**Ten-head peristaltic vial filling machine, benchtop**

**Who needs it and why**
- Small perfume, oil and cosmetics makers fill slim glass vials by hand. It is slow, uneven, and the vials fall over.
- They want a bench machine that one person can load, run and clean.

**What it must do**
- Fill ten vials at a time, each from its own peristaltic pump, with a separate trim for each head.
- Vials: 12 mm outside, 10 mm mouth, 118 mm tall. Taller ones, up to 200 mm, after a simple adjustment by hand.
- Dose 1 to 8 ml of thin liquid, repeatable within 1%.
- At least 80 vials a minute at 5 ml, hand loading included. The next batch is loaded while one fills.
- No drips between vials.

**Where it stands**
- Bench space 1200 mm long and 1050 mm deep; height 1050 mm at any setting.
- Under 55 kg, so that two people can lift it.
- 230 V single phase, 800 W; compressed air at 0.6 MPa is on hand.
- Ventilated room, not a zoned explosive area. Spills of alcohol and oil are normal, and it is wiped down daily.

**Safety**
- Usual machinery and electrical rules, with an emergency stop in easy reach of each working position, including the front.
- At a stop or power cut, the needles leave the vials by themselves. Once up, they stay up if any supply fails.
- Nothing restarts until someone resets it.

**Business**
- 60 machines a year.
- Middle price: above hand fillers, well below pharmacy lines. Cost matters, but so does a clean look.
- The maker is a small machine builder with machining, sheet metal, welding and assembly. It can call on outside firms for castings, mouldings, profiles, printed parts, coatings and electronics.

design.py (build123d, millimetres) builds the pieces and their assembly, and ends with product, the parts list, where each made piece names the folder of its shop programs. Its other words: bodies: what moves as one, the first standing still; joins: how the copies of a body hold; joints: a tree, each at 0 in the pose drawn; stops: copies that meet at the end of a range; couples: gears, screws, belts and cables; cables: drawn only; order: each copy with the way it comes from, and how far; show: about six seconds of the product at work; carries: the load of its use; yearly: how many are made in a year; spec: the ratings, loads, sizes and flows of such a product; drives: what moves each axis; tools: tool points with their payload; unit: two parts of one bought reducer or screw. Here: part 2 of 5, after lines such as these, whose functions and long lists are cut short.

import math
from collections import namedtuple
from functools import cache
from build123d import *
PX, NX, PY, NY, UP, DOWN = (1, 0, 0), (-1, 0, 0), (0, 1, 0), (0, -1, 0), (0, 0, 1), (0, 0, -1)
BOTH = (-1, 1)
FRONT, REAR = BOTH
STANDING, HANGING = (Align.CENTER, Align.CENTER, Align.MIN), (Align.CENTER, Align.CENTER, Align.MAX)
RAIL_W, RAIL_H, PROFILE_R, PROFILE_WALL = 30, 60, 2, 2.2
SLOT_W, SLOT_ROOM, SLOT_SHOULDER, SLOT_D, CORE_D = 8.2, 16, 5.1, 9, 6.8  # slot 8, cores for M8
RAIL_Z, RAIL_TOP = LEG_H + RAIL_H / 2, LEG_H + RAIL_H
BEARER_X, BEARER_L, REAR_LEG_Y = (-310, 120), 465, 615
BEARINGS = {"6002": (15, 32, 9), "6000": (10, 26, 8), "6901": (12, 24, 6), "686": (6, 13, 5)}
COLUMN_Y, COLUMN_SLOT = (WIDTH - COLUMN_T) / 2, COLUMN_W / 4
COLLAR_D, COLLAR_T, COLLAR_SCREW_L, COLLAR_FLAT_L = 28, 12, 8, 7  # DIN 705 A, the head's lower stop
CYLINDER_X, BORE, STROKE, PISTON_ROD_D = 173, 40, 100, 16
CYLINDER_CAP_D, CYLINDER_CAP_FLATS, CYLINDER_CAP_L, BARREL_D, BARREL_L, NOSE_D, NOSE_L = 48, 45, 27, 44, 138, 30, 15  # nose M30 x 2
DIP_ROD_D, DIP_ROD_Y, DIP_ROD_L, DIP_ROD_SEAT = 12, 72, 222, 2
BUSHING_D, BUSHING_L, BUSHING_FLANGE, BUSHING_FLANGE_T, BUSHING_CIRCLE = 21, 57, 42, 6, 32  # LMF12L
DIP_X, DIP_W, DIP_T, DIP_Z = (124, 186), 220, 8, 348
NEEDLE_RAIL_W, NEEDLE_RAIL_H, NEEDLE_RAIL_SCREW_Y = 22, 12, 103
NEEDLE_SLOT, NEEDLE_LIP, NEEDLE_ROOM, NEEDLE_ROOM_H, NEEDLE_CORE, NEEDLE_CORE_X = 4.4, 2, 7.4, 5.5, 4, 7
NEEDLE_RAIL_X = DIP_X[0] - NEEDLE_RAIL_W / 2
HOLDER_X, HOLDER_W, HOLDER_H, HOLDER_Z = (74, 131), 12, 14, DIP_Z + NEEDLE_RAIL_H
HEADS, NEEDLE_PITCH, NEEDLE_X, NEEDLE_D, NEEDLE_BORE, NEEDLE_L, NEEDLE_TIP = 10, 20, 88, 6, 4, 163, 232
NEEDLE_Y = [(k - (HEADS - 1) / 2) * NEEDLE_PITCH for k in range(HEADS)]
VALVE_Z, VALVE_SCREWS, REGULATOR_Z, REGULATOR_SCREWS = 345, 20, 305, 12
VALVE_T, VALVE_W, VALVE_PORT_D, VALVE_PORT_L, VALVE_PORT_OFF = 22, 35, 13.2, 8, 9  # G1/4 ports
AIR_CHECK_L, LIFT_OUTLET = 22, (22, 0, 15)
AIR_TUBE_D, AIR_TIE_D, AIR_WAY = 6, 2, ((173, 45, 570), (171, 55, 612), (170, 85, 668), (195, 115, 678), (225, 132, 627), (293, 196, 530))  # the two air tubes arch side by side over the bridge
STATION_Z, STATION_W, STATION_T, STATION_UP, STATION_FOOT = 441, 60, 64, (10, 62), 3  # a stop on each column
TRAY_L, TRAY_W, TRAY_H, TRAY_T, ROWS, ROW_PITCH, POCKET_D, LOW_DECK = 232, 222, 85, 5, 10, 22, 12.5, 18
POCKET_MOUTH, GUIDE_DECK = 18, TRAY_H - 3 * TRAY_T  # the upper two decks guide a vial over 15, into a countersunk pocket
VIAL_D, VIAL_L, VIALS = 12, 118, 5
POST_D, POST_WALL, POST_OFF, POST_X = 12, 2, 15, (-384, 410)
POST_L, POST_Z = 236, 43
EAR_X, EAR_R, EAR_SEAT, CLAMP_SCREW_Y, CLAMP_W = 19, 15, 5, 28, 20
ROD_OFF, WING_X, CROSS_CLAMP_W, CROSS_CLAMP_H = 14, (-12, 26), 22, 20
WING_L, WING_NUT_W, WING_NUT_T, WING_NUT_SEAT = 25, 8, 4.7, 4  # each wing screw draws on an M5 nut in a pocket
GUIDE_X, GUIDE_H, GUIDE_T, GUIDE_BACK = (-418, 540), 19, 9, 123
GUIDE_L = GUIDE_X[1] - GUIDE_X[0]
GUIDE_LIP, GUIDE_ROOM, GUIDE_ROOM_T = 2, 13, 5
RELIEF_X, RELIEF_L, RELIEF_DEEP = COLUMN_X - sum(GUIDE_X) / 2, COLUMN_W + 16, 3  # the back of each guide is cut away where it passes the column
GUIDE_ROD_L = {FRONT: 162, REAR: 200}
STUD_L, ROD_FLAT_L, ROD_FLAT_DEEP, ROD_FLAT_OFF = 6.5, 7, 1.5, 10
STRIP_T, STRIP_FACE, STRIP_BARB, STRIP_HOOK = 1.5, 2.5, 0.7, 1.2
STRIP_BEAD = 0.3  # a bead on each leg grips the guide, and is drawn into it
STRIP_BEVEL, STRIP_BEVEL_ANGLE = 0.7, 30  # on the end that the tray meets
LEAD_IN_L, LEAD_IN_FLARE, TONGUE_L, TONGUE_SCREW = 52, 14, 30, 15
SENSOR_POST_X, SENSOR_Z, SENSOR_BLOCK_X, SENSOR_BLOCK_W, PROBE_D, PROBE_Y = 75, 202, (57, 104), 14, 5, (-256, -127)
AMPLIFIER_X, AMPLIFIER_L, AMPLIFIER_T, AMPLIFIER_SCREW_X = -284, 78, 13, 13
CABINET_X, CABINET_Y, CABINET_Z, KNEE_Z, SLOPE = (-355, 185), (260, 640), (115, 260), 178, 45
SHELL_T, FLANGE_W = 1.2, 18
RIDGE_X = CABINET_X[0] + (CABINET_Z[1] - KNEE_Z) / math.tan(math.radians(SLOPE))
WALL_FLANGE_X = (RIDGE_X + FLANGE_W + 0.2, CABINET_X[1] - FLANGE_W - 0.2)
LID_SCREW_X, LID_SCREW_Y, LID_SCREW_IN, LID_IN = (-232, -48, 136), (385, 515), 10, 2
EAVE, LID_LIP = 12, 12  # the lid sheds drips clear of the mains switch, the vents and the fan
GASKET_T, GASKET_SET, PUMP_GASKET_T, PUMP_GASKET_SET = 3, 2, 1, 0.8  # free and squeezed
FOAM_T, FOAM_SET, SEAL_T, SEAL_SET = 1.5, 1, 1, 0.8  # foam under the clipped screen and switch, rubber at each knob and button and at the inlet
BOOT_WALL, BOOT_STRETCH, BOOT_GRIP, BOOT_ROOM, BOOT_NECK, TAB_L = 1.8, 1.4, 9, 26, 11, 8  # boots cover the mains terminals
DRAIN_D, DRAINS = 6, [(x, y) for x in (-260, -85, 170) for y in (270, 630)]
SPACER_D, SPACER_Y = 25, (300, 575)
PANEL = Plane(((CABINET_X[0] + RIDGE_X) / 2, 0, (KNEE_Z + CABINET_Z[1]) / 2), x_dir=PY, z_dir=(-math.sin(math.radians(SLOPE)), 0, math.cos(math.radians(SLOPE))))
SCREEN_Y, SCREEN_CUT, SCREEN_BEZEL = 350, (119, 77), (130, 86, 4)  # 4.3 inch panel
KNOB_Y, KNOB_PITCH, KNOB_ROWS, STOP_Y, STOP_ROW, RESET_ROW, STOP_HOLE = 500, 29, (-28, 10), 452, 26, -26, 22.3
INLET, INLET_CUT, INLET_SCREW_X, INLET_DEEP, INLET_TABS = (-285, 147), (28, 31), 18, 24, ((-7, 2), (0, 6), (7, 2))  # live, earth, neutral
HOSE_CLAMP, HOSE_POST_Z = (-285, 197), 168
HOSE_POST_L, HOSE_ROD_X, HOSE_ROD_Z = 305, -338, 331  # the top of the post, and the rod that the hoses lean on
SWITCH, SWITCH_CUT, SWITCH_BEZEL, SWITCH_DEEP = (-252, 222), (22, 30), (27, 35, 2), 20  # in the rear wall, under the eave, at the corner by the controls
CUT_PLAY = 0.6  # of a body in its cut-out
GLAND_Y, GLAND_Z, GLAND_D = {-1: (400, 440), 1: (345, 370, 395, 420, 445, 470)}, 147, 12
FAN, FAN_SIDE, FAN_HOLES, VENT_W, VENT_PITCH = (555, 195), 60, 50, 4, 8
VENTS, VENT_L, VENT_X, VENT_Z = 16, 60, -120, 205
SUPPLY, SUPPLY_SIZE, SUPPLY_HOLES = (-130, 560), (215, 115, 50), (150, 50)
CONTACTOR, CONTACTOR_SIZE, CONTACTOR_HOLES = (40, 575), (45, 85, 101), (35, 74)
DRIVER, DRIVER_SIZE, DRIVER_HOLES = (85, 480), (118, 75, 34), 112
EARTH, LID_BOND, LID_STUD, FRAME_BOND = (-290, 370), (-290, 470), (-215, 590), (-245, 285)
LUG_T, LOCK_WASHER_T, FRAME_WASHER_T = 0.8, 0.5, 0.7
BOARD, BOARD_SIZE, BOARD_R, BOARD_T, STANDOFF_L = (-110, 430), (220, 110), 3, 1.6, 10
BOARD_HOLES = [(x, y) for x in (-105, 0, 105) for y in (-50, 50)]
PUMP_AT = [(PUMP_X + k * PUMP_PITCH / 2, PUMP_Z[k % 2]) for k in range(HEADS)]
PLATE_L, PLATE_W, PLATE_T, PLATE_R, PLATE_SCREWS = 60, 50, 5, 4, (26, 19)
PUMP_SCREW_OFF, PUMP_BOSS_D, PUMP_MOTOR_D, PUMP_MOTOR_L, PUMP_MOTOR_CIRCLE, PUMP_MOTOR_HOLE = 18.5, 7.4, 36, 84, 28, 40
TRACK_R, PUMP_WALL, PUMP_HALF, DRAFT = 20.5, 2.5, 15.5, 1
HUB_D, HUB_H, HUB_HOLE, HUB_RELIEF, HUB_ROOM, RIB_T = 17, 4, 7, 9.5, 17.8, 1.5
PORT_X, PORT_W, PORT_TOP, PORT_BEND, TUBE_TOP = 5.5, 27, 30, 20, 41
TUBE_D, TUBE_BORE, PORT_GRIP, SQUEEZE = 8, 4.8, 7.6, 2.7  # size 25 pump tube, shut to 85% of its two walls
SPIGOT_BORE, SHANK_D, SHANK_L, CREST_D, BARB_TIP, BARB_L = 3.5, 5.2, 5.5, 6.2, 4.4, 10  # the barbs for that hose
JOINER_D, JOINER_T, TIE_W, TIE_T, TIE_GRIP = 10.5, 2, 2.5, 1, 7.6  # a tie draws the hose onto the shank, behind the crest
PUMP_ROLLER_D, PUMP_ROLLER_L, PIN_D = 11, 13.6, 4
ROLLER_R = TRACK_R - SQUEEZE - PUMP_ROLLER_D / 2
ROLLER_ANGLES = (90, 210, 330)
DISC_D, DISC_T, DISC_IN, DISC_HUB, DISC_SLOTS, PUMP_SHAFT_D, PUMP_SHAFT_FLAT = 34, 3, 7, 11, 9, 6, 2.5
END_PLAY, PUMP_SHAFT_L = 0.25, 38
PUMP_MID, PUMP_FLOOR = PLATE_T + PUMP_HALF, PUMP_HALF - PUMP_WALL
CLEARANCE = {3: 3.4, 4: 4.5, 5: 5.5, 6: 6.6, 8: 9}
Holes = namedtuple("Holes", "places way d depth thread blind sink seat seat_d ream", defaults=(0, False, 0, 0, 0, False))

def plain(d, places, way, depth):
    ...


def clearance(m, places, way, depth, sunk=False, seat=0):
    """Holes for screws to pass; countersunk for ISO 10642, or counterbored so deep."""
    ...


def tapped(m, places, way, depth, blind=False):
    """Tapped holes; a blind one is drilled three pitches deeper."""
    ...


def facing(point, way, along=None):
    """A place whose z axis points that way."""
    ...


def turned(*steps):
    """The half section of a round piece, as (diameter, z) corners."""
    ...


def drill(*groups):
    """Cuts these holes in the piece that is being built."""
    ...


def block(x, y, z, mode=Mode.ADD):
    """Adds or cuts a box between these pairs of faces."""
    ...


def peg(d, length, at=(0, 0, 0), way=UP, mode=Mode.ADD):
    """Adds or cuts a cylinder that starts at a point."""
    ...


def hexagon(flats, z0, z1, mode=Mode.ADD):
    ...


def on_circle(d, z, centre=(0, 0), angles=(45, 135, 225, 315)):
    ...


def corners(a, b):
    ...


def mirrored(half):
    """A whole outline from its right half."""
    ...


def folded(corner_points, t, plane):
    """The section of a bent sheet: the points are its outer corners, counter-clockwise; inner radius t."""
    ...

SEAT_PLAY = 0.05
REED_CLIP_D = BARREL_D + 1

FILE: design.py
def make_reed_clip():
    """It reaches round the barrel past its middle."""
    with BuildPart() as clip:
        revolve(turned((BARREL_D, -4), (REED_CLIP_D, -4), (REED_CLIP_D, 4), (BARREL_D, 4)), Axis.Z)
        block((-BARREL_D, -8), (-BARREL_D, BARREL_D), (-4, 4), Mode.SUBTRACT)
    return clip.part


def make_reed_switch():
    with BuildPart() as reed:
        block((BARREL_D / 2, BARREL_D / 2 + 8), (-4, 4), (-12, 12))
        peg(REED_CLIP_D, 8, (0, 0, -4), mode=Mode.SUBTRACT)
    return reed.part


BUSHING_SEAT = 4.1


def make_ball_bushing():
    with BuildPart() as bushing:
        bore, top = DIP_ROD_D + 0.04, BUSHING_L - BUSHING_FLANGE_T
        revolve(turned((bore, -BUSHING_FLANGE_T), (BUSHING_FLANGE, -BUSHING_FLANGE_T), (BUSHING_FLANGE, 0), (BUSHING_D, 0), (BUSHING_D, top - 0.5), (BUSHING_D - 1, top), (bore, top)), Axis.Z)
        drill(Holes(on_circle(BUSHING_CIRCLE, -BUSHING_FLANGE_T), UP, CLEARANCE[4], BUSHING_FLANGE_T, seat=BUSHING_SEAT, seat_d=7.5))
    return bushing.part


DIP_HOLES = [clearance(6, [(0, s * DIP_ROD_Y, 0) for s in BOTH], UP, DIP_T, sunk=True), plain(13, [(0, 0, DIP_T)], DOWN, DIP_T),
             tapped(4, [(DIP_X[0] - CYLINDER_X, s * NEEDLE_RAIL_SCREW_Y, DIP_T / 2) for s in BOTH], PX, 10, blind=True)]


def make_dip_plate():
    """Built about the cylinder's axis."""
    with BuildPart() as plate:
        block([x - CYLINDER_X for x in DIP_X], (-DIP_W / 2, DIP_W / 2), (0, DIP_T))
        drill(*DIP_HOLES, plain(DIP_ROD_D + SEAT_PLAY, [(0, s * DIP_ROD_Y, DIP_T) for s in BOTH], DOWN, DIP_ROD_SEAT))
    return plate.part


@cache
def needle_rail_section():
    lip = NEEDLE_RAIL_H - NEEDLE_LIP
    with BuildSketch() as section:
        RectangleRounded(NEEDLE_RAIL_W, NEEDLE_RAIL_H, 1, align=(Align.CENTER, Align.MIN))
        Polygon(*mirrored([(NEEDLE_ROOM / 2, lip - NEEDLE_ROOM_H), (NEEDLE_ROOM / 2, lip), (NEEDLE_SLOT / 2, lip), (NEEDLE_SLOT / 2, NEEDLE_RAIL_H)]), align=None, mode=Mode.SUBTRACT)
        with Locations([(s * NEEDLE_CORE_X, 5) for s in BOTH]):
            Circle(NEEDLE_CORE / 2, mode=Mode.SUBTRACT)
    return section.sketch


NEEDLE_RAIL_HOLES = [clearance(4, [(-NEEDLE_RAIL_W / 2, s * NEEDLE_RAIL_SCREW_Y, DIP_T / 2) for s in BOTH], PX, NEEDLE_RAIL_W)]


def make_needle_rail():
    with BuildPart() as rail:
        extrude(Plane.XZ * needle_rail_section(), DIP_W / 2, both=True)
        drill(*NEEDLE_RAIL_HOLES)
    return rail.part


HOLDER_HOLES = [plain(NEEDLE_D + 0.1, [(0, 0, HOLDER_H)], DOWN, HOLDER_H), clearance(4, [(NEEDLE_RAIL_X - NEEDLE_X, 0, HOLDER_H)], DOWN, HOLDER_H),
                tapped(5, [(HOLDER_X[0] - NEEDLE_X, 0, HOLDER_H / 2)], PX, NEEDLE_X - HOLDER_X[0] - 1.5)]


def make_needle_holder():
    """Built about the needle's axis."""
    with BuildPart() as holder:
        block([x - NEEDLE_X for x in HOLDER_X], (-HOLDER_W / 2, HOLDER_W / 2), (0, HOLDER_H))
        drill(*HOLDER_HOLES)
    return holder.part


def make_tube(d, bore, length):
    with BuildPart() as tube:
        with BuildSketch():
            Circle(d / 2)
            Circle(bore / 2, mode=Mode.SUBTRACT)
        extrude(amount=length)
    return tube.part


def make_needle():
    return make_tube(NEEDLE_D, NEEDLE_BORE, NEEDLE_L)


def barb(root):
    """The half section of a hose barb that rises from a collar at that z, from its bore outward."""
    return [(SPIGOT_BORE, root + BARB_L), (BARB_TIP, root + BARB_L), (CREST_D, root + SHANK_L), (SHANK_D, root + SHANK_L), (SHANK_D, root)]


CHECK_ROOT = 15


def make_check_valve():
    half = barb(CHECK_ROOT) + [(10, CHECK_ROOT), (10, 11), (17, 11), (19, 9)]
    with BuildPart() as valve:
        revolve(turned(*half, *[(d, -z) for d, z in reversed(half)]), Axis.Z)
    return valve.part


def make_hose_tie():
    """Built about the hose, with its head toward +x; the tail is cut off."""
    with BuildPart() as tie:
        peg(TIE_GRIP + 2 * TIE_T, TIE_W, (0, 0, -TIE_W / 2))
        block((TIE_GRIP / 2, TIE_GRIP / 2 + 4), (-2, 2), (-2, 2))
        peg(TIE_GRIP, 4, (0, 0, -2), mode=Mode.SUBTRACT)
    return tie.part


def make_strainer():
    with BuildPart() as strainer:
        revolve(turned((3, 0), (6, 0), (6, 10), (14, 12), (14, 40), (0, 40), (0, 38), (3, 38)), Axis.Z)
    return strainer.part


def make_air_valve():
    """Built on its mounting face; y runs along the spool, from the coil to the spring cap. Ports A and B look toward -x, P and the silencers toward +x. At rest P feeds B."""
    with BuildPart() as valve:
        block((-VALVE_W / 2, VALVE_W / 2), (-33, 33), (0, VALVE_T))
        block((-14, 14), (-83, 39), (0, VALVE_T))
        peg(13, 14, (-VALVE_W / 2, VALVE_PORT_OFF, VALVE_T / 2), NX)
        peg(AIR_TUBE_D, 12, (-VALVE_W / 2 - 14, VALVE_PORT_OFF, VALVE_T / 2), PX, Mode.SUBTRACT)
        for y, s in ((-VALVE_PORT_OFF, -1), (0, 1)):
            peg(VALVE_PORT_D, VALVE_PORT_L + 2, (s * VALVE_W / 2, y, VALVE_T / 2), (-s, 0, 0), Mode.SUBTRACT)
        for s in BOTH:
            peg(11, 10, (VALVE_W / 2, 2 * s * VALVE_PORT_OFF, VALVE_T / 2), PX)
        drill(clearance(4, [(0, s * VALVE_SCREWS, VALVE_T) for s in BOTH], DOWN, VALVE_T))
    return valve.part


def make_air_check():
    """In port P, it keeps the air under the piston when the supply fails."""
    with BuildPart() as check:
        peg(VALVE_PORT_D, VALVE_PORT_L, way=DOWN)
        hexagon(14, 0, 14)
        peg(12, AIR_CHECK_L)
        peg(AIR_TUBE_D, 12, (0, 0, AIR_CHECK_L), DOWN, Mode.SUBTRACT)
        peg(4, VALVE_PORT_L + AIR_CHECK_L, (0, 0, -VALVE_PORT_L), UP, Mode.SUBTRACT)
    return check.part


def make_lift_regulator():
    """In port B, it lowers the pressure that lifts the needles; its outlet swivels."""
    reach, _, height = LIFT_OUTLET
    with BuildPart() as regulator:
        peg(VALVE_PORT_D, VALVE_PORT_L, way=DOWN)
        hexagon(17, 0, 5)
        peg(18, 25, (0, 0, 5))
        peg(12, 14, (0, 0, 30))
        peg(12, reach, (0, 0, height), PX)
        peg(AIR_TUBE_D, 12, LIFT_OUTLET, NX, Mode.SUBTRACT)
        peg(4, VALVE_PORT_L + height + 3, (0, 0, -VALVE_PORT_L), UP, Mode.SUBTRACT)
        peg(3.5, reach, LIFT_OUTLET, NX, Mode.SUBTRACT)
    return regulator.part


REGULATOR_PORT = (25, -70, 29)


def make_regulator():
    """Built on its bracket's face; y is up. Bowl below, knob above, gauge with its contact in front."""
    with BuildPart() as regulator:
        _, y, z = REGULATOR_PORT
        block((-12, 12), (y + 20, 22), (0, EAR_SEAT))
        block((-16, 16), (y + 16, y + 20), (0, 46))
        block((-19, 19), (y - 16, y + 16), (z - 19, z + 19))
        peg(32, 62, (0, y - 16, z), NY)
        peg(26, 30, (0, y + 20, z), PY)
        peg(40, 24, (0, y, z + 19))
        peg(8, 7, (0, y - 19, z + 31), NY)
        for s in BOTH:
            peg(13, 8, (s * 19, y, z), (s, 0, 0))
        peg(6, 54, (-27, y, z), PX, Mode.SUBTRACT)
        drill(clearance(4, [(0, y, EAR_SEAT) for y in (-REGULATOR_SCREWS, REGULATOR_SCREWS)], DOWN, EAR_SEAT))
    return regulator.part


STOP_BODY_D, STOP_BODY_L = 22, 42


def make_station_box():
    """Built on the column's face, about the screws of its foot; y is up."""
    low, high = STATION_UP
    with BuildPart() as box:
        block((-STATION_W / 2, STATION_W / 2), STATION_UP, (0, STATION_T))
        fillet(box.edges().filter_by(Axis.Y).group_by(Axis.Z)[-1], 6)
        block((-STATION_W / 2, STATION_W / 2), (-8, low), (0, STATION_FOOT))
        peg(14, 8, (0, low, STATION_T - 18), NY)
        peg(STOP_BODY_D, STOP_BODY_L, (0, high, STATION_T / 2), NY, Mode.SUBTRACT)
        drill(clearance(4, [(s * COLUMN_SLOT, 0, STATION_FOOT) for s in BOTH], DOWN, STATION_FOOT))
    return box.part


# ================================================================ tray, guides and sensor
POCKETS = [((i - (ROWS - 1) / 2) * ROW_PITCH, y, TRAY_T) for i in range(ROWS) for y in NEEDLE_Y]


def make_tray_plate(length, width, pockets=False, mouth=0):
    with BuildPart() as plate:
        Box(length, width, TRAY_T, align=STANDING)
        if pockets:
            drill(Holes(POCKETS, DOWN, POCKET_D, TRAY_T, sink=mouth))
    return plate.part


def make_tray_floor():
    return make_tray_plate(TRAY_L, TRAY_W)


def make_top_deck():
    return make_tray_plate(TRAY_L, TRAY_W, True)


def make_low_deck(mouth=POCKET_MOUTH):
    return make_tray_plate(TRAY_L - 2 * TRAY_T, TRAY_W - 2 * TRAY_T, True, mouth)


def make_tray_side():
    return make_tray_plate(TRAY_L, TRAY_H - 2 * TRAY_T)


def make_tray_end():
    return make_tray_plate(TRAY_W - 2 * TRAY_T, TRAY_H - 2 * TRAY_T)


def make_vial():
    with BuildPart() as vial:
        revolve(turned((0, 0), (VIAL_D, 0), (VIAL_D, VIAL_L), (VIAL_D - 2, VIAL_L), (VIAL_D - 2, 1.5), (0, 1.5)), Axis.Z)
    return vial.part


POST_BORE = POST_D - 2 * POST_WALL


def make_post():
    return make_tube(POST_D, POST_BORE, POST_L)


def make_hose_post():
    return make_tube(POST_D, POST_BORE, HOSE_POST_L)


def make_post_cap():
    with BuildPart() as cap:
        revolve(turned((0, -8), (POST_BORE - 1, -8), (POST_BORE + 0.04, -7), (POST_BORE + 0.04, 0), (POST_D, 0), (POST_D, 3), (POST_D - 2, 4), (0, 4)), Axis.Z)
    return cap.part


def make_base_clamp():
    """Built on its mounting face; the post runs along y."""
    with BuildPart() as clamp:
        with BuildSketch():
            with GridLocations(2 * EAR_X, 1, 2, 1):
                Circle(EAR_R)
            Rectangle(2 * EAR_X, 26)
        extrude(amount=8)
        with BuildSketch(Plane.YZ):
            with Locations((0, 21)):
                Circle(14)
            Rectangle(24, 21, align=(Align.CENTER, Align.MIN))
        extrude(amount=CLAMP_W / 2, both=True)
        peg(POST_D, 40, (0, -20, POST_OFF), PY, Mode.SUBTRACT)
        block((-0.75, 0.75), (-20, 20), (POST_OFF, 40), Mode.SUBTRACT)
        drill(Holes([(s * EAR_X, 0, 8) for s in BOTH], DOWN, CLEARANCE[4], 8, seat=8 - EAR_SEAT, seat_d=11),
              clearance(4, [(CLAMP_W / 2, 0, CLAMP_SCREW_Y)], NX, CLAMP_W / 2), tapped(4, [(0, 0, CLAMP_SCREW_Y)], NX, CLAMP_W / 2))
    return clamp.part


def nut_seats(side):
    """The floors of a cross clamp's two nut pockets: at the post, and at the rod."""
    return [facing((WING_X[0], side * (WING_NUT_SEAT - CROSS_CLAMP_W / 2), 0), (0, -side, 0), UP), facing((WING_X[1], 0, WING_NUT_SEAT - CROSS_CLAMP_H / 2), DOWN, PY)]


def make_cross_clamp(side):
    """Built about the post; its side wing screw comes from outside the conveyor."""
    w, h = CROSS_CLAMP_W / 2, CROSS_CLAMP_H / 2
    with BuildPart() as clamp:
        block((WING_X[0] - 6, WING_X[1] + 7), (-w, w), (-h, h))
        fillet(clamp.edges().filter_by(Axis.Y).group_by(Axis.X)[0], 7)
        fillet(clamp.edges().filter_by(Axis.Z).group_by(Axis.X)[-1], 7)
        peg(POST_D + 0.06, 2 * h, (0, 0, -h), UP, Mode.SUBTRACT)
        peg(POST_D + 0.06, 2 * w, (ROD_OFF, -w, 0), PY, Mode.SUBTRACT)
        block((-30, 0), (-0.75, 0.75), (-h, h), Mode.SUBTRACT)
        block((ROD_OFF, 40), (-w, w), (-0.75, 0.75), Mode.SUBTRACT)
        drill(clearance(5, [(WING_X[0], side * w, 0)], (0, -side, 0), 2 * w), clearance(5, [(WING_X[1], 0, h)], DOWN, 2 * h))
        with BuildSketch(*nut_seats(side)):
            RegularPolygon(WING_NUT_W / 2 + 0.05, 6, major_radius=False)
        extrude(amount=WING_NUT_SEAT, mode=Mode.SUBTRACT)
    return clamp.part


def make_wing_screw():
    with BuildPart() as wing:
        peg(11, 7)
        with BuildSketch(Plane.XY.offset(7)) as lozenge:
            Polygon((-20, 0), (0, -7), (20, 0), (0, 7), align=None)
            fillet(lozenge.vertices(), 2)
        extrude(amount=9)
        peg(8, 3, (0, 0, 16), DOWN, Mode.SUBTRACT)
        peg(5, WING_L + 15, (0, 0, -WING_L))
    return wing.part


def make_guide_rod(side):
    """Built from the shoulder that bears on the guide; the flat takes a spanner."""
    length = GUIDE_ROD_L[side]
    with BuildPart() as rod:
        revolve(turned((0, -STUD_L), (4.6, -STUD_L), (6, 0.7 - STUD_L), (6, 0), (POST_D, 0), (POST_D, length - 0.5), (POST_D - 1, length), (0, length)), Axis.Z)
        block((POST_D / 2 - ROD_FLAT_DEEP, POST_D), (-POST_D, POST_D), (length - ROD_FLAT_OFF - ROD_FLAT_L / 2, length - ROD_FLAT_OFF + ROD_FLAT_L / 2), Mode.SUBTRACT)
    return rod.part


def make_front_guide_rod():
    return make_guide_rod(FRONT)


def make_rear_guide_rod():
    return make_guide_rod(REAR)


ACROSS = Plane(origin=(0, 0, 0), x_dir=DOWN, z_dir=PX)  # sections of the guide: v runs from its back toward the belt


@cache
def guide_section():
    with BuildSketch() as section:
        RectangleRounded(GUIDE_H, GUIDE_T, 0.5, align=(Align.CENTER, Align.MIN))
        Polygon(*mirrored([(SLOT_W / 2, 0), (SLOT_W / 2, GUIDE_LIP), (GUIDE_ROOM / 2, GUIDE_LIP), (GUIDE_ROOM / 2, GUIDE_LIP + GUIDE_ROOM_T)]), align=None, mode=Mode.SUBTRACT)
    return section.sketch


@cache
def strip_section():
    inner, outer = GUIDE_H / 2, GUIDE_H / 2 + STRIP_T
    leg = [(outer, GUIDE_T + 1), (outer, -STRIP_HOOK), (inner + 0.2, -STRIP_HOOK), (inner - STRIP_BARB, -0.3), (inner - STRIP_BARB, 0), (inner, 0), (inner, 1), (inner - STRIP_BEAD, 1.6), (inner, 2.2), (inner, GUIDE_T)]
    with BuildSketch() as section:
        with BuildLine():
            Polyline(mirrored(leg))
            ThreePointArc((-outer, GUIDE_T + 1), (0, GUIDE_T + STRIP_FACE), leg[0])
        make_face()
    return section.sketch


def column_relief():
    block([RELIEF_X + s * RELIEF_L / 2 for s in BOTH], (-GUIDE_T, RELIEF_DEEP), (-GUIDE_H, GUIDE_H), Mode.SUBTRACT)


def make_guide():
    with BuildPart() as guide:
        extrude(ACROSS * guide_section(), GUIDE_L / 2, both=True)
        column_relief()
    return guide.part


def make_wear_strip():
    with BuildPart() as strip:
        extrude(ACROSS * strip_section(), GUIDE_L / 2, both=True)
        with BuildSketch():
            with Locations(Location((-GUIDE_L / 2, GUIDE_T + STRIP_FACE - STRIP_BEVEL), STRIP_BEVEL_ANGLE)):
                Rectangle(6, 3, align=(Align.CENTER, Align.MIN))
        extrude(amount=GUIDE_H, both=True, mode=Mode.SUBTRACT)
        column_relief()
    return strip.part


SQUARE_NUT_W, SQUARE_NUT_H = 7, 3.2
TONGUE_NUT_Y = GUIDE_LIP + 1.4


def make_lead_in():
    """Built from the guide's end; the nose flares away from the belt, and ends flush with the wear strip's crown."""
    face = GUIDE_T + STRIP_FACE
    with BuildPart() as nose:
        with BuildSketch():
            with BuildLine():
                TangentArc((0, face), (-LEAD_IN_L, face - LEAD_IN_FLARE), tangent=(-1, 0))
                Line((-LEAD_IN_L, face - LEAD_IN_FLARE), (3 - LEAD_IN_L, face - LEAD_IN_FLARE - 5))
                TangentArc((0, 0), (3 - LEAD_IN_L, face - LEAD_IN_FLARE - 5), tangent=(-1, 0))
                Line((0, 0), (0, face))
            make_face()
        extrude(amount=GUIDE_H / 2, both=True)
        block((0, TONGUE_L), (GUIDE_LIP, GUIDE_LIP + GUIDE_ROOM_T - 0.3), (0.3 - GUIDE_ROOM / 2, GUIDE_ROOM / 2 - 0.3))
        block((0, TONGUE_L), (0.2, GUIDE_LIP), (0.3 - SLOT_W / 2, SLOT_W / 2 - 0.3))
        pocket = SQUARE_NUT_W / 2 + 0.2  # for the nut of its set screw
        block((TONGUE_SCREW - pocket, TONGUE_SCREW + pocket), (TONGUE_NUT_Y, GUIDE_T), (-pocket, pocket), Mode.SUBTRACT)
        drill(clearance(4, [(TONGUE_SCREW, 0, 0)], PY, TONGUE_NUT_Y))
    return nose.part


def make_guide_nut():
    with BuildPart() as plate:
        Box(22, GUIDE_ROOM - 0.5, GUIDE_ROOM_T - 0.5, align=STANDING)
        peg(6, GUIDE_ROOM_T, mode=Mode.SUBTRACT)
    return plate.part


PROBE_X = NEEDLE_X - SENSOR_POST_X
SENSOR_ENDS = [x - SENSOR_POST_X for x in SENSOR_BLOCK_X]
SENSOR_HOLES = [plain(POST_D + 0.1, [(0, 0, SENSOR_BLOCK_W / 2)], DOWN, SENSOR_BLOCK_W), plain(PROBE_D + 0.1, [(PROBE_X, -SENSOR_BLOCK_W / 2 - 1, 0)], PY, SENSOR_BLOCK_W + 2),
                tapped(5, [(SENSOR_ENDS[0], 0, 0)], PX, -SENSOR_ENDS[0] - POST_D / 2 + 1), tapped(5, [(SENSOR_ENDS[1], 0, 0)], NX, SENSOR_ENDS[1] - PROBE_X)]


def make_sensor_block():
    """Built about the post."""
    with BuildPart() as holder:
        block(SENSOR_ENDS, (-SENSOR_BLOCK_W / 2 - 1, SENSOR_BLOCK_W / 2 + 1), (-SENSOR_BLOCK_W / 2, SENSOR_BLOCK_W / 2))
        drill(*SENSOR_HOLES)
    return holder.part


def make_thumb_screw():
    with BuildPart() as thumb:
        revolve(turned((0, -20), (4, -20), (5, -19.5), (5, 0), (13, 0), (14, 0.5), (14, 6), (12, 7), (0, 7)), Axis.Z)
        with PolarLocations(7.3, 12):
            Cylinder(0.8, 7, align=STANDING, mode=Mode.SUBTRACT)
    return thumb.part


def make_probe():
    with BuildPart() as probe:
        peg(PROBE_D, PROBE_Y[1] - PROBE_Y[0])
    return probe.part


def make_amplifier():
    """Built on the rail's face, about the slot that its screws go into."""
    half = AMPLIFIER_L / 2
    with BuildPart() as amplifier:
        with BuildSketch() as side:
            Polygon((-half, 0), (-half + 14, 0), (-half + 18, -6), (half - 18, -6), (half - 14, -2), (half, -2), (half, 28), (-half, 28), align=None)
            fillet(side.vertices().group_by(Axis.Y)[-1], 6)
        extrude(amount=AMPLIFIER_T)
        with BuildSketch(Plane.XY.offset(AMPLIFIER_T)):  # the seam of its lid
            Polygon((-half, 19.5), (-6, 19.5), (-3, 22.5), (half, 22.5), (half, 23), (-3.2, 23), (-6.2, 20), (-half, 20), align=None)
        extrude(amount=-0.5, mode=Mode.SUBTRACT)
        block((-half + 8, half - 8), (28, 30), (1.5, AMPLIFIER_T - 1.5))
        block((half, half + 10), (3, 11), (2.5, AMPLIFIER_T - 2.5))
        peg(7, 5, (-half, 7, AMPLIFIER_T / 2), NX)
        drill(clearance(4, [(s * AMPLIFIER_SCREW_X, 0, AMPLIFIER_T) for s in BOTH], DOWN, AMPLIFIER_T))
    return amplifier.part


# ================================================================ cabinet
# Its sheets are built about the middle of the floor's underside.
HOME = Vector(sum(CABINET_X) / 2, sum(CABINET_Y) / 2, CABINET_Z[0])
CABINET_HALF = ((CABINET_X[1] - CABINET_X[0]) / 2, (CABINET_Y[1] - CABINET_Y[0]) / 2)
CABINET_H, KNEE_H, RIDGE = CABINET_Z[1] - HOME.Z, KNEE_Z - HOME.Z, RIDGE_X - HOME.X


def homed(points):
    return [tuple(Vector(p) - HOME) for p in points]


def on_panel(y, down=0, out=0):
    """A point on the control slope: so far along the cabinet, down the slope and out of it."""
    return tuple(PANEL.from_local_coords((y, down, out)))


OUT = tuple(PANEL.z_dir)
IN = tuple(-PANEL.z_dir)
KNOBS = [(KNOB_Y + k * KNOB_PITCH, row) for k in range(HEADS // 2) for row in KNOB_ROWS]
SPACERS = [(x, y) for x in BEARER_X for y in SPACER_Y]
STANDOFFS = [(BOARD[0] + x, BOARD[1] + y) for x, y in BOARD_HOLES]
SUPPLY_SCREWS = [(SUPPLY[0] + x, SUPPLY[1] + y) for x, y in corners(SUPPLY_HOLES[0] / 2, SUPPLY_HOLES[1] / 2)]
DRIVER_SCREWS = [(DRIVER[0] + s * DRIVER_HOLES / 2, DRIVER[1]) for s in BOTH]
CONTACTOR_SCREWS = [(CONTACTOR[0] + s * CONTACTOR_HOLES[0] / 2, CONTACTOR[1] + s * CONTACTOR_HOLES[1] / 2) for s in BOTH]
LID_SCREWS = {s: [(x, CABINET_Y[s > 0] - s * LID_SCREW_IN) for x in LID_SCREW_X] for s in BOTH}
LID_SCREWS[0] = [(x, y) for x in (RIDGE_X + LID_SCREW_IN, CABINET_X[1] - LID_SCREW_IN) for y in LID_SCREW_Y]  # in the shell's own flanges
LID_SCREW_AT = [p for places in LID_SCREWS.values() for p in places]
FAN_SCREWS = [(CABINET_X[1], FAN[0] + y, FAN[1] + z) for y, z in corners(FAN_HOLES / 2, FAN_HOLES / 2)]
GLANDS = [((x, y, GLAND_Z), (s, 0, 0)) for x, s in zip(CABINET_X, BOTH) for y in GLAND_Y[s]]
CLINCH = {3: (4.2, 6.3, 1.5), 4: (5.4, 7.9, 2), 6: (8.7, 11, 4)}  # shank, body and height of the hardened kind for stainless sheet
STANDOFF_D, STUD_D = 4.2, 4


def make_cabinet_shell():
    x, y = CABINET_HALF
    section = [(RIDGE + FLANGE_W, CABINET_H), (RIDGE, CABINET_H), (-x, KNEE_H), (-x, 0), (x, 0), (x, CABINET_H), (x - FLANGE_W, CABINET_H)]
    with BuildPart() as shell:
        extrude(folded(section, SHELL_T, Plane.XZ), y - SHELL_T, both=True)
        for d, places in ((CLINCH[6][0], SPACERS), (STANDOFF_D, STANDOFFS), (CLEARANCE[4], SUPPLY_SCREWS), (CLINCH[4][0], DRIVER_SCREWS + CONTACTOR_SCREWS), (STUD_D, [EARTH, LID_BOND, FRAME_BOND]), (DRAIN_D, DRAINS)):
            drill(plain(d, homed([(*p, HOME.Z) for p in places]), UP, SHELL_T))
        with BuildSketch(Plane(PANEL.origin - HOME, PANEL.x_dir, PANEL.z_dir)):
            with Locations((SCREEN_Y, 0)):
                Rectangle(*SCREEN_CUT)
            with Locations(KNOBS):
                Circle(3.6)
            with Locations((STOP_Y, STOP_ROW), (STOP_Y, RESET_ROW)):
                Circle(STOP_HOLE / 2)
        extrude(amount=-SHELL_T, mode=Mode.SUBTRACT)
        with BuildSketch(Plane.YZ.offset(x)):  # the fan's grille
            with Locations((FAN[0] - HOME.Y, FAN[1] - HOME.Z)):
                for k in range(-3, 4):
                    with Locations((k * VENT_PITCH, 0)):
                        SlotOverall(2 * math.sqrt((FAN_SIDE / 2 - 2) ** 2 - (k * VENT_PITCH) ** 2), VENT_W, rotation=90)
        extrude(amount=-SHELL_T, mode=Mode.SUBTRACT)
        drill(lid_holes(0), clearance(4, homed(FAN_SCREWS), NX, SHELL_T), *[plain(GLAND_D + 0.2, homed([at]), (-way[0], 0, 0), SHELL_T) for at, way in GLANDS])
    return shell.part


def lid_holes(side):
    return plain(CLINCH[4][0], homed([(*p, CABINET_Z[1]) for p in LID_SCREWS[side]]), DOWN, SHELL_T)


def on_wall(places):
    return homed([(x, CABINET_Y[0], z) for x, z in places])


PLATE_SCREW_AT = [(x + u, z + v) for x, z in PUMP_AT for u, v in corners(*PLATE_SCREWS)]

INLET_SCREW_AT = [(INLET[0] + s * INLET_SCREW_X, INLET[1]) for s in BOTH]
HOSE_SCREW_AT = [(HOSE_CLAMP[0] + s * EAR_X, HOSE_CLAMP[1]) for s in BOTH]
PUMP_WALL_HOLES = [plain(d, on_wall(places), PY, SHELL_T) for d, places in ((CLINCH[3][0], PLATE_SCREW_AT), (CLINCH[4][0], HOSE_SCREW_AT), (CLEARANCE[3], INLET_SCREW_AT))] + [lid_holes(FRONT)]


def wall_blank(side):
    """Adds an end wall, with its top flange between two bend reliefs."""
    (x, y), (left, right), low = CABINET_HALF, [u - HOME.X for u in WALL_FLANGE_X], CABINET_H - 3 * SHELL_T
    with BuildSketch(Plane.XZ.offset(-side * y)) as outline:
        Polygon((-x, 0), (x, 0), (x, CABINET_H), (RIDGE, CABINET_H), (-x, KNEE_H), align=None)
        fillet(outline.vertices(), 2 * SHELL_T)
        Polygon((left - SHELL_T, low), (right + SHELL_T, low), (right + SHELL_T, CABINET_H), (left - SHELL_T, CABINET_H), align=None, mode=Mode.SUBTRACT)
    extrude(outline.sketch, SHELL_T, dir=(0, -side, 0))
    flange = [(side * y, low), (side * y, CABINET_H), (side * (y - FLANGE_W), CABINET_H)][::side]
    extrude(folded(flange, SHELL_T, Plane.YZ.offset(left)), right - left, dir=PX)


def make_pump_wall():
    with BuildPart() as wall:
        wall_blank(FRONT)
        with BuildSketch(Plane.XZ.offset(CABINET_HALF[1])):
            with Locations([(x - HOME.X, z - HOME.Z) for x, z in PUMP_AT]):
                Circle(PUMP_MOTOR_HOLE / 2)
            with Locations((INLET[0] - HOME.X, INLET[1] - HOME.Z)):
                RectangleRounded(*INLET_CUT, 1)
        extrude(amount=-SHELL_T, mode=Mode.SUBTRACT)
        drill(*PUMP_WALL_HOLES)
    return wall.part


def make_rear_wall():
    with BuildPart() as wall:
        wall_blank(REAR)
        with BuildSketch(Plane.XZ.offset(-CABINET_HALF[1])):
            with Locations((VENT_X - HOME.X, VENT_Z - HOME.Z)):
                with GridLocations(VENT_PITCH, 1, VENTS, 1):
                    SlotOverall(VENT_L, VENT_W, rotation=90)
            with Locations((SWITCH[0] - HOME.X, SWITCH[1] - HOME.Z)):
                Rectangle(*SWITCH_CUT)
        extrude(amount=SHELL_T, mode=Mode.SUBTRACT)
        drill(lid_holes(REAR))
    return wall.part


LID_HOLES = plain(5, homed([(*p, HOME.Z) for p in LID_SCREW_AT]), UP, GASKET_T)


def make_lid():
    """Built on its underside; its rear and right edges overhang, and are turned down."""
    x, y = [half + EAVE for half in CABINET_HALF]
    left, front, bend = RIDGE + LID_IN, -CABINET_HALF[1], 3 * SHELL_T
    with BuildPart() as lid:
        block((left, x - bend), (front, y - bend), (0, SHELL_T))
        fillet(lid.edges().filter_by(Axis.Z).group_by(Axis.X)[0].sort_by(Axis.Y)[0], 2)
        extrude(folded([(x, SHELL_T - LID_LIP), (x, SHELL_T), (x - bend, SHELL_T)], SHELL_T, Plane.XZ.offset(-front)), y - bend - front, dir=PY)
        extrude(folded([(y, SHELL_T - LID_LIP), (y, SHELL_T), (y - bend, SHELL_T)], SHELL_T, Plane.YZ.offset(left)), x - bend - left, dir=PX)
        drill(LID_HOLES, plain(STUD_D, homed([(*LID_STUD, HOME.Z)]), UP, SHELL_T))
    return lid.part


def make_lid_gasket():
    """A closed frame, drawn at its free thickness."""
    x, y = CABINET_HALF
    with BuildPart() as gasket:
        with BuildSketch():
            with Locations(((RIDGE + x) / 2, 0)):
                RectangleRounded(x - RIDGE - 2 * LID_IN, 2 * (y - LID_IN), 2)
                RectangleRounded(x - RIDGE - 2 * FLANGE_W, 2 * (y - FLANGE_W), 2, mode=Mode.SUBTRACT)
        extrude(amount=GASKET_T)
        drill(LID_HOLES)
    return gasket.part


SPACER_H = CABINET_Z[0] - RAIL_TOP


def make_spacer():
    with BuildPart() as spacer:
        revolve(turned((CLEARANCE[6], 0), (SPACER_D, 0), (SPACER_D, SPACER_H - 0.5), (SPACER_D - 1, SPACER_H), (CLEARANCE[6], SPACER_H)), Axis.Z)
    return spacer.part


def make_board():
    with BuildPart() as board:
        with BuildSketch():
            RectangleRounded(*BOARD_SIZE, BOARD_R)
            with Locations(BOARD_HOLES):
                Circle(1.6, mode=Mode.SUBTRACT)
        extrude(amount=BOARD_T)
    return board.part


SUPPLY_TAP, DRIVER_BASE, CONTACTOR_BASE = 5, 4, 4
TERMINAL_ROOM, TERMINAL_IN, TERMINAL_Z, CONTACTOR_SHOULDER = 18, 6, (16, 26), 70


def make_supply():
    length, width, height = SUPPLY_SIZE
    with BuildPart() as supply:
        Box(length, width, height, align=STANDING)
        block((-length / 2, TERMINAL_ROOM - length / 2), (4 - width / 2, width / 2 - 4), (TERMINAL_Z[0], height), Mode.SUBTRACT)
        block((TERMINAL_IN - length / 2, TERMINAL_ROOM - length / 2), (4 - width / 2, width / 2 - 4), TERMINAL_Z)
        peg(46, 1, (50, 10, height), DOWN, Mode.SUBTRACT)
        drill(tapped(4, [(x - SUPPLY[0], y - SUPPLY[1], 0) for x, y in SUPPLY_SCREWS], UP, SUPPLY_TAP))
    return supply.part


def make_terminal_cover():
    """It roofs the supply's terminals; their leads come in under its edge."""
    length, width, _ = SUPPLY_SIZE
    with BuildPart() as cover:
        block((-length / 2, TERMINAL_ROOM - length / 2), (4 - width / 2, width / 2 - 4), (TERMINAL_Z[1], TERMINAL_Z[1] + 2))
    return cover.part


def make_contactor():
    width, length, height = CONTACTOR_SIZE
    with BuildPart() as contactor:
        Box(width, length, CONTACTOR_BASE, align=STANDING)
        Box(width, length - 22, CONTACTOR_SHOULDER, align=STANDING)
        Box(width, length / 2, height, align=STANDING)
        drill(clearance(4, [(x - CONTACTOR[0], y - CONTACTOR[1], 0) for x, y in CONTACTOR_SCREWS], UP, CONTACTOR_BASE))
    return contactor.part


def make_stepper_driver():
    length, width, height = DRIVER_SIZE
    with BuildPart() as driver:
        Box(length + 4, width, DRIVER_BASE, align=STANDING)
        block((8 - length / 2, length / 2 - 8), (10 - width / 2, width / 2), (DRIVER_BASE, height))
        block((-45, 45), (-width / 2, 10 - width / 2), (8, 22))
        drill(clearance(4, [(x - DRIVER[0], 0, 0) for x, _ in DRIVER_SCREWS], UP, DRIVER_BASE))
    return driver.part


FAN_T = 15


def make_fan():
    with BuildPart() as fan:
        with BuildSketch():
            RectangleRounded(FAN_SIDE, FAN_SIDE, 4)
            Circle(FAN_SIDE / 2 - 1.5, mode=Mode.SUBTRACT)
            Circle(13)
            with PolarLocations(20, 7):
                Rectangle(18, 4)
        extrude(amount=FAN_T)
        drill(plain(4.3, [(x, y, 0) for x, y in corners(FAN_HOLES / 2, FAN_HOLES / 2)], UP, FAN_T))
    return fan.part


def make_screen():
    length, width = SCREEN_CUT
    with BuildPart() as screen:
        with BuildSketch():
            RectangleRounded(*SCREEN_BEZEL)
        extrude(amount=4)
        block((-48, 48), (-27, 27), (3.2, 4), Mode.SUBTRACT)
        Box(length - CUT_PLAY, width - CUT_PLAY, 28 + FOAM_SET, align=HANGING)
        for plane, cut in ((Plane.XZ, length), (Plane.YZ, width)):
            with BuildSketch(plane):  # a spring clip on each side draws it onto its gasket
                Polygon(*mirrored([(cut / 2 - 0.5, -10), (cut / 2 + 0.5, -SHELL_T - FOAM_SET)]), align=None)
            extrude(amount=15, both=True)
    return screen.part


def make_bezel_gasket(bezel, cut, thickness):
    """It hangs under the bezel, and is drawn at its free thickness."""
    with BuildPart() as gasket:
        with BuildSketch():
            RectangleRounded(*bezel)
            Rectangle(*cut, mode=Mode.SUBTRACT)
        extrude(amount=-thickness)
    return gasket.part


def make_potentiometer():
    """Built on the face that bears on its seal, inside the panel."""
    with BuildPart() as pot:
        peg(16, 9, way=DOWN)
        peg(7, 7)
        peg(6, 9, (0, 0, 7))
        block((-7, 7), (7, 14), (-3, -2))
    return pot.part


def make_knob():
    with BuildPart() as knob:
        revolve(turned((13, 0), (17, 0), (17, 3), (15, 4), (14, 16), (13, 17), (0, 17), (0, 13), (5.96, 13), (5.96, 5), (13, 5)), Axis.Z)
    return knob.part


BUTTON_BODY = [(0, -STOP_BODY_L), (STOP_BODY_D - 1, -STOP_BODY_L), (STOP_BODY_D - 1, -12), (STOP_BODY_D, -12), (STOP_BODY_D, 0), (29, 0), (29, 9), (20, 9)]


def make_stop_button():
    with BuildPart() as button:
        revolve(turned(*BUTTON_BODY, (20, 15), (36, 16), (36, 22), (26, 26), (0, 27)), Axis.Z)
    return button.part


def make_reset_button():
    with BuildPart() as button:
        revolve(turned(*BUTTON_BODY, (20, 17), (18, 18), (0, 18)), Axis.Z)
    return button.part


INLET_T = 3


@cache
def inlet_outline():
    with BuildSketch() as flange:
        Polygon(*mirrored([(16, -18), (25, 0), (16, 18)]), align=None)
        fillet(flange.vertices(), 3)
    return flange.sketch


def make_inlet():
    """Drawn with its cap on; the locking plug takes the cap's place."""
    wide, high = INLET_CUT
    with BuildPart() as inlet:
        extrude(inlet_outline(), INLET_T)
        with BuildSketch():
            RectangleRounded(wide - CUT_PLAY, high - CUT_PLAY, 1)
        extrude(amount=-INLET_DEEP)
        peg(26, 8, (0, 0, INLET_T))
        peg(28, 5, (0, 0, INLET_T + 3))
        for x, y in INLET_TABS:
            block((x - 1, x + 1), (y - 2, y + 2), (-INLET_DEEP - TAB_L, 0))
        drill(clearance(3, [(s * INLET_SCREW_X, 0, INLET_T) for s in BOTH], DOWN, INLET_T))
    return inlet.part


def make_inlet_gasket():
    """It hangs under the flange, and is drawn at its free thickness."""
    with BuildPart() as gasket:
        with BuildSketch():
            add(inlet_outline())
            RectangleRounded(*INLET_CUT, 1, mode=Mode.SUBTRACT)
        extrude(amount=-SEAL_T)
        drill(clearance(3, [(s * INLET_SCREW_X, 0, 0) for s in BOTH], DOWN, SEAL_T))
    return gasket.part


SWITCH_TABS = corners(5, 5)


def make_rocker_switch():
    """Built on the back of its bezel; y is up. A silicone cap covers the rocker."""
    wide, high = SWITCH_CUT
    with BuildPart() as switch:
        with BuildSketch():
            RectangleRounded(*SWITCH_BEZEL)
        extrude(amount=2)
        with BuildSketch():
            RectangleRounded(wide - CUT_PLAY, high - CUT_PLAY, 1)
        extrude(amount=-SWITCH_DEEP)
        with BuildSketch(Plane.YZ):
            Polygon((-12, 2), (12, 2), (12, 6), (-12, 3), align=None)
            Polygon(*mirrored([(high / 2 - 0.5, -9), (high / 2 + 0.5, -SHELL_T - FOAM_SET)]), align=None)
        extrude(amount=8, both=True)
        for x, y in SWITCH_TABS:
            block((x - 3.15, x + 3.15), (y - 0.4, y + 0.4), (-SWITCH_DEEP - TAB_L, -SWITCH_DEEP))
    return switch.part


def make_boot(cut):
    """Built on the back of the body that it is stretched over."""
    wide, high = [side - CUT_PLAY - BOOT_STRETCH for side in cut]
    with BuildPart() as boot:
        with BuildSketch(Plane.XY.offset(BOOT_GRIP)):
            RectangleRounded(wide + 2 * BOOT_WALL, high + 2 * BOOT_WALL, 1 + BOOT_WALL)
        extrude(amount=-BOOT_GRIP - BOOT_ROOM - BOOT_WALL)
        with BuildSketch(Plane.XY.offset(BOOT_GRIP)):
            RectangleRounded(wide, high, 1)
        extrude(amount=-BOOT_GRIP - BOOT_ROOM, mode=Mode.SUBTRACT)
        peg(BOOT_NECK, BOOT_WALL, (0, 0, -BOOT_ROOM), DOWN, Mode.SUBTRACT)
    return boot.part


def make_gland():
    with BuildPart() as gland:
        revolve(turned((6.5, -8), (GLAND_D, -8), (GLAND_D, 5.5), (16.8, 5.5), (16.8, 16), (GLAND_D, 22), (6.5, 22)), Axis.Z)
        hexagon(15, 0, 3.5)
    return gland.part


def make_earth_lug(m):
    with BuildPart() as lug:
        peg(2 * m + 1, LUG_T)
        block((0, 14), (-2, 2), (0, LUG_T))
        block((8, 16), (-2, 2), (LUG_T, 4))
        peg(m + 0.3, LUG_T, mode=Mode.SUBTRACT)
    return lug.part


# ================================================================ pumps
# Each head is bought whole, with its tube and mounting plate, and slides onto the gearmotor's shaft.
PUMP_SCREWS = corners(PUMP_SCREW_OFF, PUMP_SCREW_OFF)
PUMP_MOTOR_SCREWS, MOTOR_SCREW_SINK = on_circle(PUMP_MOTOR_CIRCLE, PLATE_T, angles=(0, 180)), 0.2
PLATE_HOLES = clearance(3, [(x, y, 0) for x, y in corners(*PLATE_SCREWS)], UP, PLATE_T)
TUBE_LAY = TRACK_R - TUBE_D / 2
BEND_CENTRE = Vector(PORT_X + PORT_BEND, math.sqrt((TUBE_LAY + PORT_BEND) ** 2 - (PORT_X + PORT_BEND) ** 2))


def make_flange(hole, thickness):
    with BuildPart() as flange:
        with BuildSketch():
            RectangleRounded(PLATE_L, PLATE_W, PLATE_R)
            Circle(hole / 2, mode=Mode.SUBTRACT)
        extrude(amount=thickness)
        drill(PLATE_HOLES)
    return flange.part


def make_pump_gasket():
    """Drawn at its free thickness."""
    return make_flange(PUMP_MOTOR_HOLE, PUMP_GASKET_T)


def make_pump_plate():
    with BuildPart() as plate:
        add(make_flange(HUB_ROOM, PLATE_T))
        drill(tapped(3, [(x, y, PLATE_T) for x, y in PUMP_SCREWS], DOWN, PLATE_T), Holes(PUMP_MOTOR_SCREWS, DOWN, CLEARANCE[3], PLATE_T, sink=7.1))
    return plate.part


def drafted(d, z0, z1):
    """The section of a round body that narrows from z0 toward z1."""
    return turned((0, z0), (d, z0), (d - 2 * abs(z1 - z0) * math.tan(math.radians(DRAFT)), z1), (0, z1))


@cache
def make_pump_shell():
    """One half of the head, built on the face where the two meet; a blended neck leads the tube onto the track."""
    (_, seat, wide), floor, neck = BEARINGS["686"], PUMP_FLOOR, BEND_CENTRE.normalized() * TRACK_R
    with BuildPart() as shell:
        revolve(drafted(2 * (TRACK_R + PUMP_WALL), 0, PUMP_HALF), Axis.Z)
        fillet(shell.edges().group_by(Axis.Z)[-1], 2)
        revolve(drafted(HUB_D, PUMP_HALF, PUMP_HALF + HUB_H), Axis.Z)
        for x, y in PUMP_SCREWS:
            with BuildSketch():
                with Locations(Location((x * 0.9, y * 0.9), math.degrees(math.atan2(y, x)))):
                    SlotCenterToCenter(0.2 * math.hypot(x, y), PUMP_BOSS_D)
            extrude(amount=PUMP_HALF, taper=DRAFT)
        with BuildSketch():
            RectangleRounded(PORT_W, PORT_TOP, 2, align=(Align.CENTER, Align.MIN))
        extrude(amount=TUBE_D / 2 + PUMP_WALL, taper=DRAFT)
        revolve(turned((0, 0), (2 * TRACK_R, 0), (2 * TRACK_R, floor), (seat - 0.06, floor), (seat - 0.06, floor + wide), (HUB_RELIEF, floor + wide), (HUB_RELIEF, floor + wide + 0.3), (0, floor + wide + 0.3)), Axis.Z, mode=Mode.SUBTRACT)
        with BuildSketch():
            Polygon(*mirrored([(neck.X - 1, neck.Y - 1), (neck.X - 1, PORT_TOP - PUMP_WALL)]), align=None)
            with Locations([(s * BEND_CENTRE.X, BEND_CENTRE.Y) for s in BOTH]):
                Circle(PORT_BEND - TUBE_D / 2, mode=Mode.SUBTRACT)
        extrude(amount=TUBE_D / 2, mode=Mode.SUBTRACT)
        drill(plain(PORT_GRIP, [(s * PORT_X, PORT_TOP + 1, 0) for s in BOTH], NY, PUMP_WALL + 2), plain(HUB_HOLE, [(0, 0, floor)], UP, PUMP_WALL + HUB_H),
              clearance(3, [(x, y, 0) for x, y in PUMP_SCREWS], UP, PUMP_HALF))
    return shell.part


def make_pump_cover():
    """The outer half has four ribs from its hub."""
    with BuildPart() as cover:
        add(make_pump_shell())
        for turn in range(45, 360, 90):
            with BuildSketch(Plane.XZ.rotated((0, 0, turn))):
                Polygon((HUB_D / 2 - 1, PUMP_HALF), (TRACK_R, PUMP_HALF), (HUB_D / 2 - 1, PUMP_HALF + HUB_H - 1), align=None)
            extrude(amount=RIB_T / 2, both=True)
    return cover.part


DISC_BOSS, DISC_BOSS_TOP = 8.2, PUMP_FLOOR - END_PLAY


def make_pump_rotor():
    """Two spoked discs on a hub with a D bore; the rollers turn on their pins, but are drawn fast to them"""
    top = DISC_IN + DISC_T
    half = [(0, DISC_BOSS_TOP), (DISC_BOSS, DISC_BOSS_TOP), (DISC_BOSS, top), (DISC_D, top), (DISC_D, DISC_IN), (DISC_HUB, DISC_IN)]
    with BuildPart() as rotor:
        revolve(turned(*half, *[(d, -z) for d, z in reversed(half)]), Axis.Z)
        with BuildSketch():
            with PolarLocations(ROLLER_R, DISC_SLOTS, ROLLER_ANGLES[0] + 180 / DISC_SLOTS):
                SlotOverall(6, 2.6)
            Circle(PUMP_SHAFT_D / 2 + 0.02)
            with Locations((0, PUMP_SHAFT_FLAT + 0.02)):
                Rectangle(PUMP_SHAFT_D, 2, align=(Align.CENTER, Align.MIN), mode=Mode.SUBTRACT)
        extrude(amount=DISC_BOSS_TOP, both=True, mode=Mode.SUBTRACT)
        with Locations(on_circle(2 * ROLLER_R, 0, angles=ROLLER_ANGLES)):
            Cylinder(PUMP_ROLLER_D / 2, PUMP_ROLLER_L)
            Cylinder(PIN_D / 2, 2 * DISC_IN)
    return rotor.part


def make_pump_tube():
    meet = BEND_CENTRE.normalized() * TUBE_LAY
    with BuildPart() as tube:
        with BuildLine() as path:
            Line((PORT_X, TUBE_TOP), (PORT_X, BEND_CENTRE.Y))
            TangentArc((PORT_X, BEND_CENTRE.Y), meet, tangent=(0, -1))
            ThreePointArc(meet, (0, -TUBE_LAY), (-meet.X, meet.Y))
            TangentArc((-PORT_X, BEND_CENTRE.Y), (-meet.X, meet.Y), tangent=(0, -1))
            Line((-PORT_X, BEND_CENTRE.Y), (-PORT_X, TUBE_TOP))
        with BuildSketch(Plane((PORT_X, TUBE_TOP, 0), z_dir=PY)):
            Circle(TUBE_D / 2)
            Circle(TUBE_BORE / 2, mode=Mode.SUBTRACT)
        sweep(path=path.wire())
    return tube.part


def make_barb():
    """A straight joiner; tied in a leg of the tube, it can't be drawn through the port."""
    half = barb(JOINER_T / 2) + [(JOINER_D, JOINER_T / 2)]
    with BuildPart() as joiner:
        revolve(turned(*half, *[(d, -z) for d, z in reversed(half)]), Axis.Z)
    return joiner.part


def make_pump_motor():
    with BuildPart() as motor:
        revolve(turned((PUMP_SHAFT_D + 0.1, 0), (PUMP_MOTOR_D, 0), (PUMP_MOTOR_D, -27), (PUMP_MOTOR_D - 1, -27), (PUMP_MOTOR_D - 1, 3 - PUMP_MOTOR_L), (13, 3 - PUMP_MOTOR_L), (13, -PUMP_MOTOR_L),
                       (0, -PUMP_MOTOR_L), (0, -14), (PUMP_SHAFT_D + 0.1, -14)), Axis.Z)
        drill(tapped(3, [(x, y, 0) for x, y, _ in PUMP_MOTOR_SCREWS], DOWN, 7))
    return motor.part


def make_pump_shaft():
    with BuildPart() as shaft:
        peg(PUMP_SHAFT_D, PUMP_SHAFT_L + 13.9, (0, 0, -13.9))
        block((-3, 3), (PUMP_SHAFT_FLAT, 4), (PUMP_MID - PUMP_FLOOR, PUMP_SHAFT_L), Mode.SUBTRACT)
    return shaft.part


# ================================================================ standard parts
CAP, BUTTON, SUNK, PAN, GRUB = "ISO4762", "ISO7380", "ISO10642", "ISO7045", "ISO4026"
# Medium thread lock goes on the screws of coupling, handwheel, stop collar, bushings, dip rods and pump motors, and on the cylinder's nose.
SCREWS = {"Cross screw": (CAP, 4, 30), "Bed screw": (BUTTON, 4, 8), "End cap screw": (SUNK, 8, 25), "Tension screw": (CAP, 5, 30), "Leg screw": (CAP, 6, 25), "Bar screw": (CAP, 6, 40),
          "Bearer screw": (BUTTON, 8, 20), "Rear leg screw": (CAP, 6, 50), "Stub screw": (SUNK, 4, 12), "Mount screw": (CAP, 6, 25), "Gearbox screw": (CAP, 4, 16), "Coupling screw": (GRUB, 4, 6),
          "Cover screw": (BUTTON, 4, 8), "Foot screw": (CAP, 6, 12), "Column screw": (SUNK, 8, 30), "Bridge screw": (CAP, 8, 35), "Lead nut screw": (CAP, 5, 16), "Yoke screw": (SUNK, 8, 35),
          "Carriage screw": (SUNK, 8, 25), "Handwheel screw": (GRUB, 5, 6), "Bushing screw": (CAP, 4, 12), "Dip rod screw": (SUNK, 6, 20), "Needle rail screw": (CAP, 4, 30), "Holder screw": (CAP, 4, 20),
          "Needle screw": (CAP, 5, 16), "Valve screw": (CAP, 4, 30), "Regulator screw": (PAN, 4, 12), "Ear screw": (PAN, 4, 12), "Clamp screw": (CAP, 4, 20), "Lead-in screw": (GRUB, 4, 6),
          "Amplifier screw": (PAN, 4, 20), "Cabinet screw": (CAP, 6, 55), "Lid screw": (BUTTON, 4, 8), "Supply screw": (BUTTON, 4, 5), "Driver screw": (BUTTON, 4, 8), "Fan screw": (BUTTON, 4, 20), "Board screw": (BUTTON, 3, 10),
          "Inlet screw": (BUTTON, 3, 10), "Plate screw": (BUTTON, 3, 10), "Pump motor screw": (SUNK, 3, 10), "Pump screw": (CAP, 3, 35),
          "Collar screw": (GRUB, 6, COLLAR_SCREW_L), "Station screw": (BUTTON, 4, 10), "Contactor screw": (BUTTON, 4, 8),
          "Handwheel end screw": (BUTTON, 6, 12), "Hose ear screw": (PAN, 4, 10), "Frame earth screw": (BUTTON, 6, 8)}
KEY = {3: 2.5, 4: 3, 5: 4, 6: 5, 8: 6}
HEAD = {CAP: {3: 5.5, 4: 7, 5: 8.5, 6: 10, 8: 13}, BUTTON: {3: 5.7, 4: 7.6, 6: 10.5, 8: 14}, PAN: {4: 8}}


@cache
def make_screw(kind, m, length):
    d = HEAD.get(kind, {}).get(m, 2.24 * m)
    head = {CAP: [(m, 0), (d, 0), (d, 0.9 * m), (0.9 * d, m)], BUTTON: [(m, 0), (d, 0), (d, 0.08 * m), (0.88 * d, 0.24 * m), (0.56 * d, 0.55 * m)], PAN: [(m, 0), (d, 0), (d, 0.35 * m), (0.6 * d, 0.775 * m)],
            SUNK: [(m, -0.62 * m), (d, 0)], GRUB: [(m, 0)]}[kind]
    top = head[-1][1]
    with BuildPart() as screw_body:
        revolve(turned((0, -length), (0.8 * m, -length), (m, 0.1 * m - length), *head, (0, top)), Axis.Z)
        if kind == PAN:
            block((-2.1, 2.1), (-0.5, 0.5), (top - 2, top), Mode.SUBTRACT)
            block((-0.5, 0.5), (-2.1, 2.1), (top - 2, top), Mode.SUBTRACT)
        else:
            hexagon(KEY[m] if kind == CAP else m / 2 if kind == GRUB else 0.62 * m, top - 0.45 * m, top, Mode.SUBTRACT)
    return screw_body.part


@cache
def make_nut(m, flats, height):
    with BuildPart() as nut_body:
        hexagon(flats, 0, height)
        peg(m, height, mode=Mode.SUBTRACT)
    return nut_body.part


def make_lock_nut():  # ISO 10511 M12
    with BuildPart() as nut_body:
        hexagon(18, 0, 10.8)
        revolve(turned((0, 10.8), (16.9, 10.8), (14.4, 14.4), (0, 14.4)), Axis.Z)
        peg(12, 14.4, mode=Mode.SUBTRACT)
    return nut_body.part


def make_square_nut():
    with BuildPart() as nut_body:
        Box(SQUARE_NUT_W, SQUARE_NUT_W, SQUARE_NUT_H, align=STANDING)
        peg(4, SQUARE_NUT_H, mode=Mode.SUBTRACT)
    return nut_body.part


@cache
def make_slot_nut(m):
    """Built on the profile's face; x runs along the slot. It drops in, turns until its square corners meet the slot, and stays there on two sprung balls."""
    neck = SLOT_W / 2 - 0.2
    half = [(0, -7.2), (5.2, -7.2), (7.6, -4.8), (7.6, -PROFILE_WALL), (neck, -PROFILE_WALL), (neck, -1), (0, -1)]
    with BuildPart() as nut_body:
        revolve(turned(*[(2 * r, z) for r, z in half]), Axis.Z)
        for s in BOTH:
            block((s * neck, s * SLOT_ROOM), (-SLOT_ROOM, SLOT_ROOM), (-SLOT_D, 0), Mode.SUBTRACT)
            with BuildSketch(Plane.YZ):
                Polygon(*[(s * r, z) for r, z in half[::s]], align=None)
            extrude(amount=-s * neck)
        with Locations([(0, s * 4.6, -6.8) for s in BOTH]):
            Sphere(1.2)
        peg(m, SLOT_D, way=DOWN, mode=Mode.SUBTRACT)
    return nut_body.part
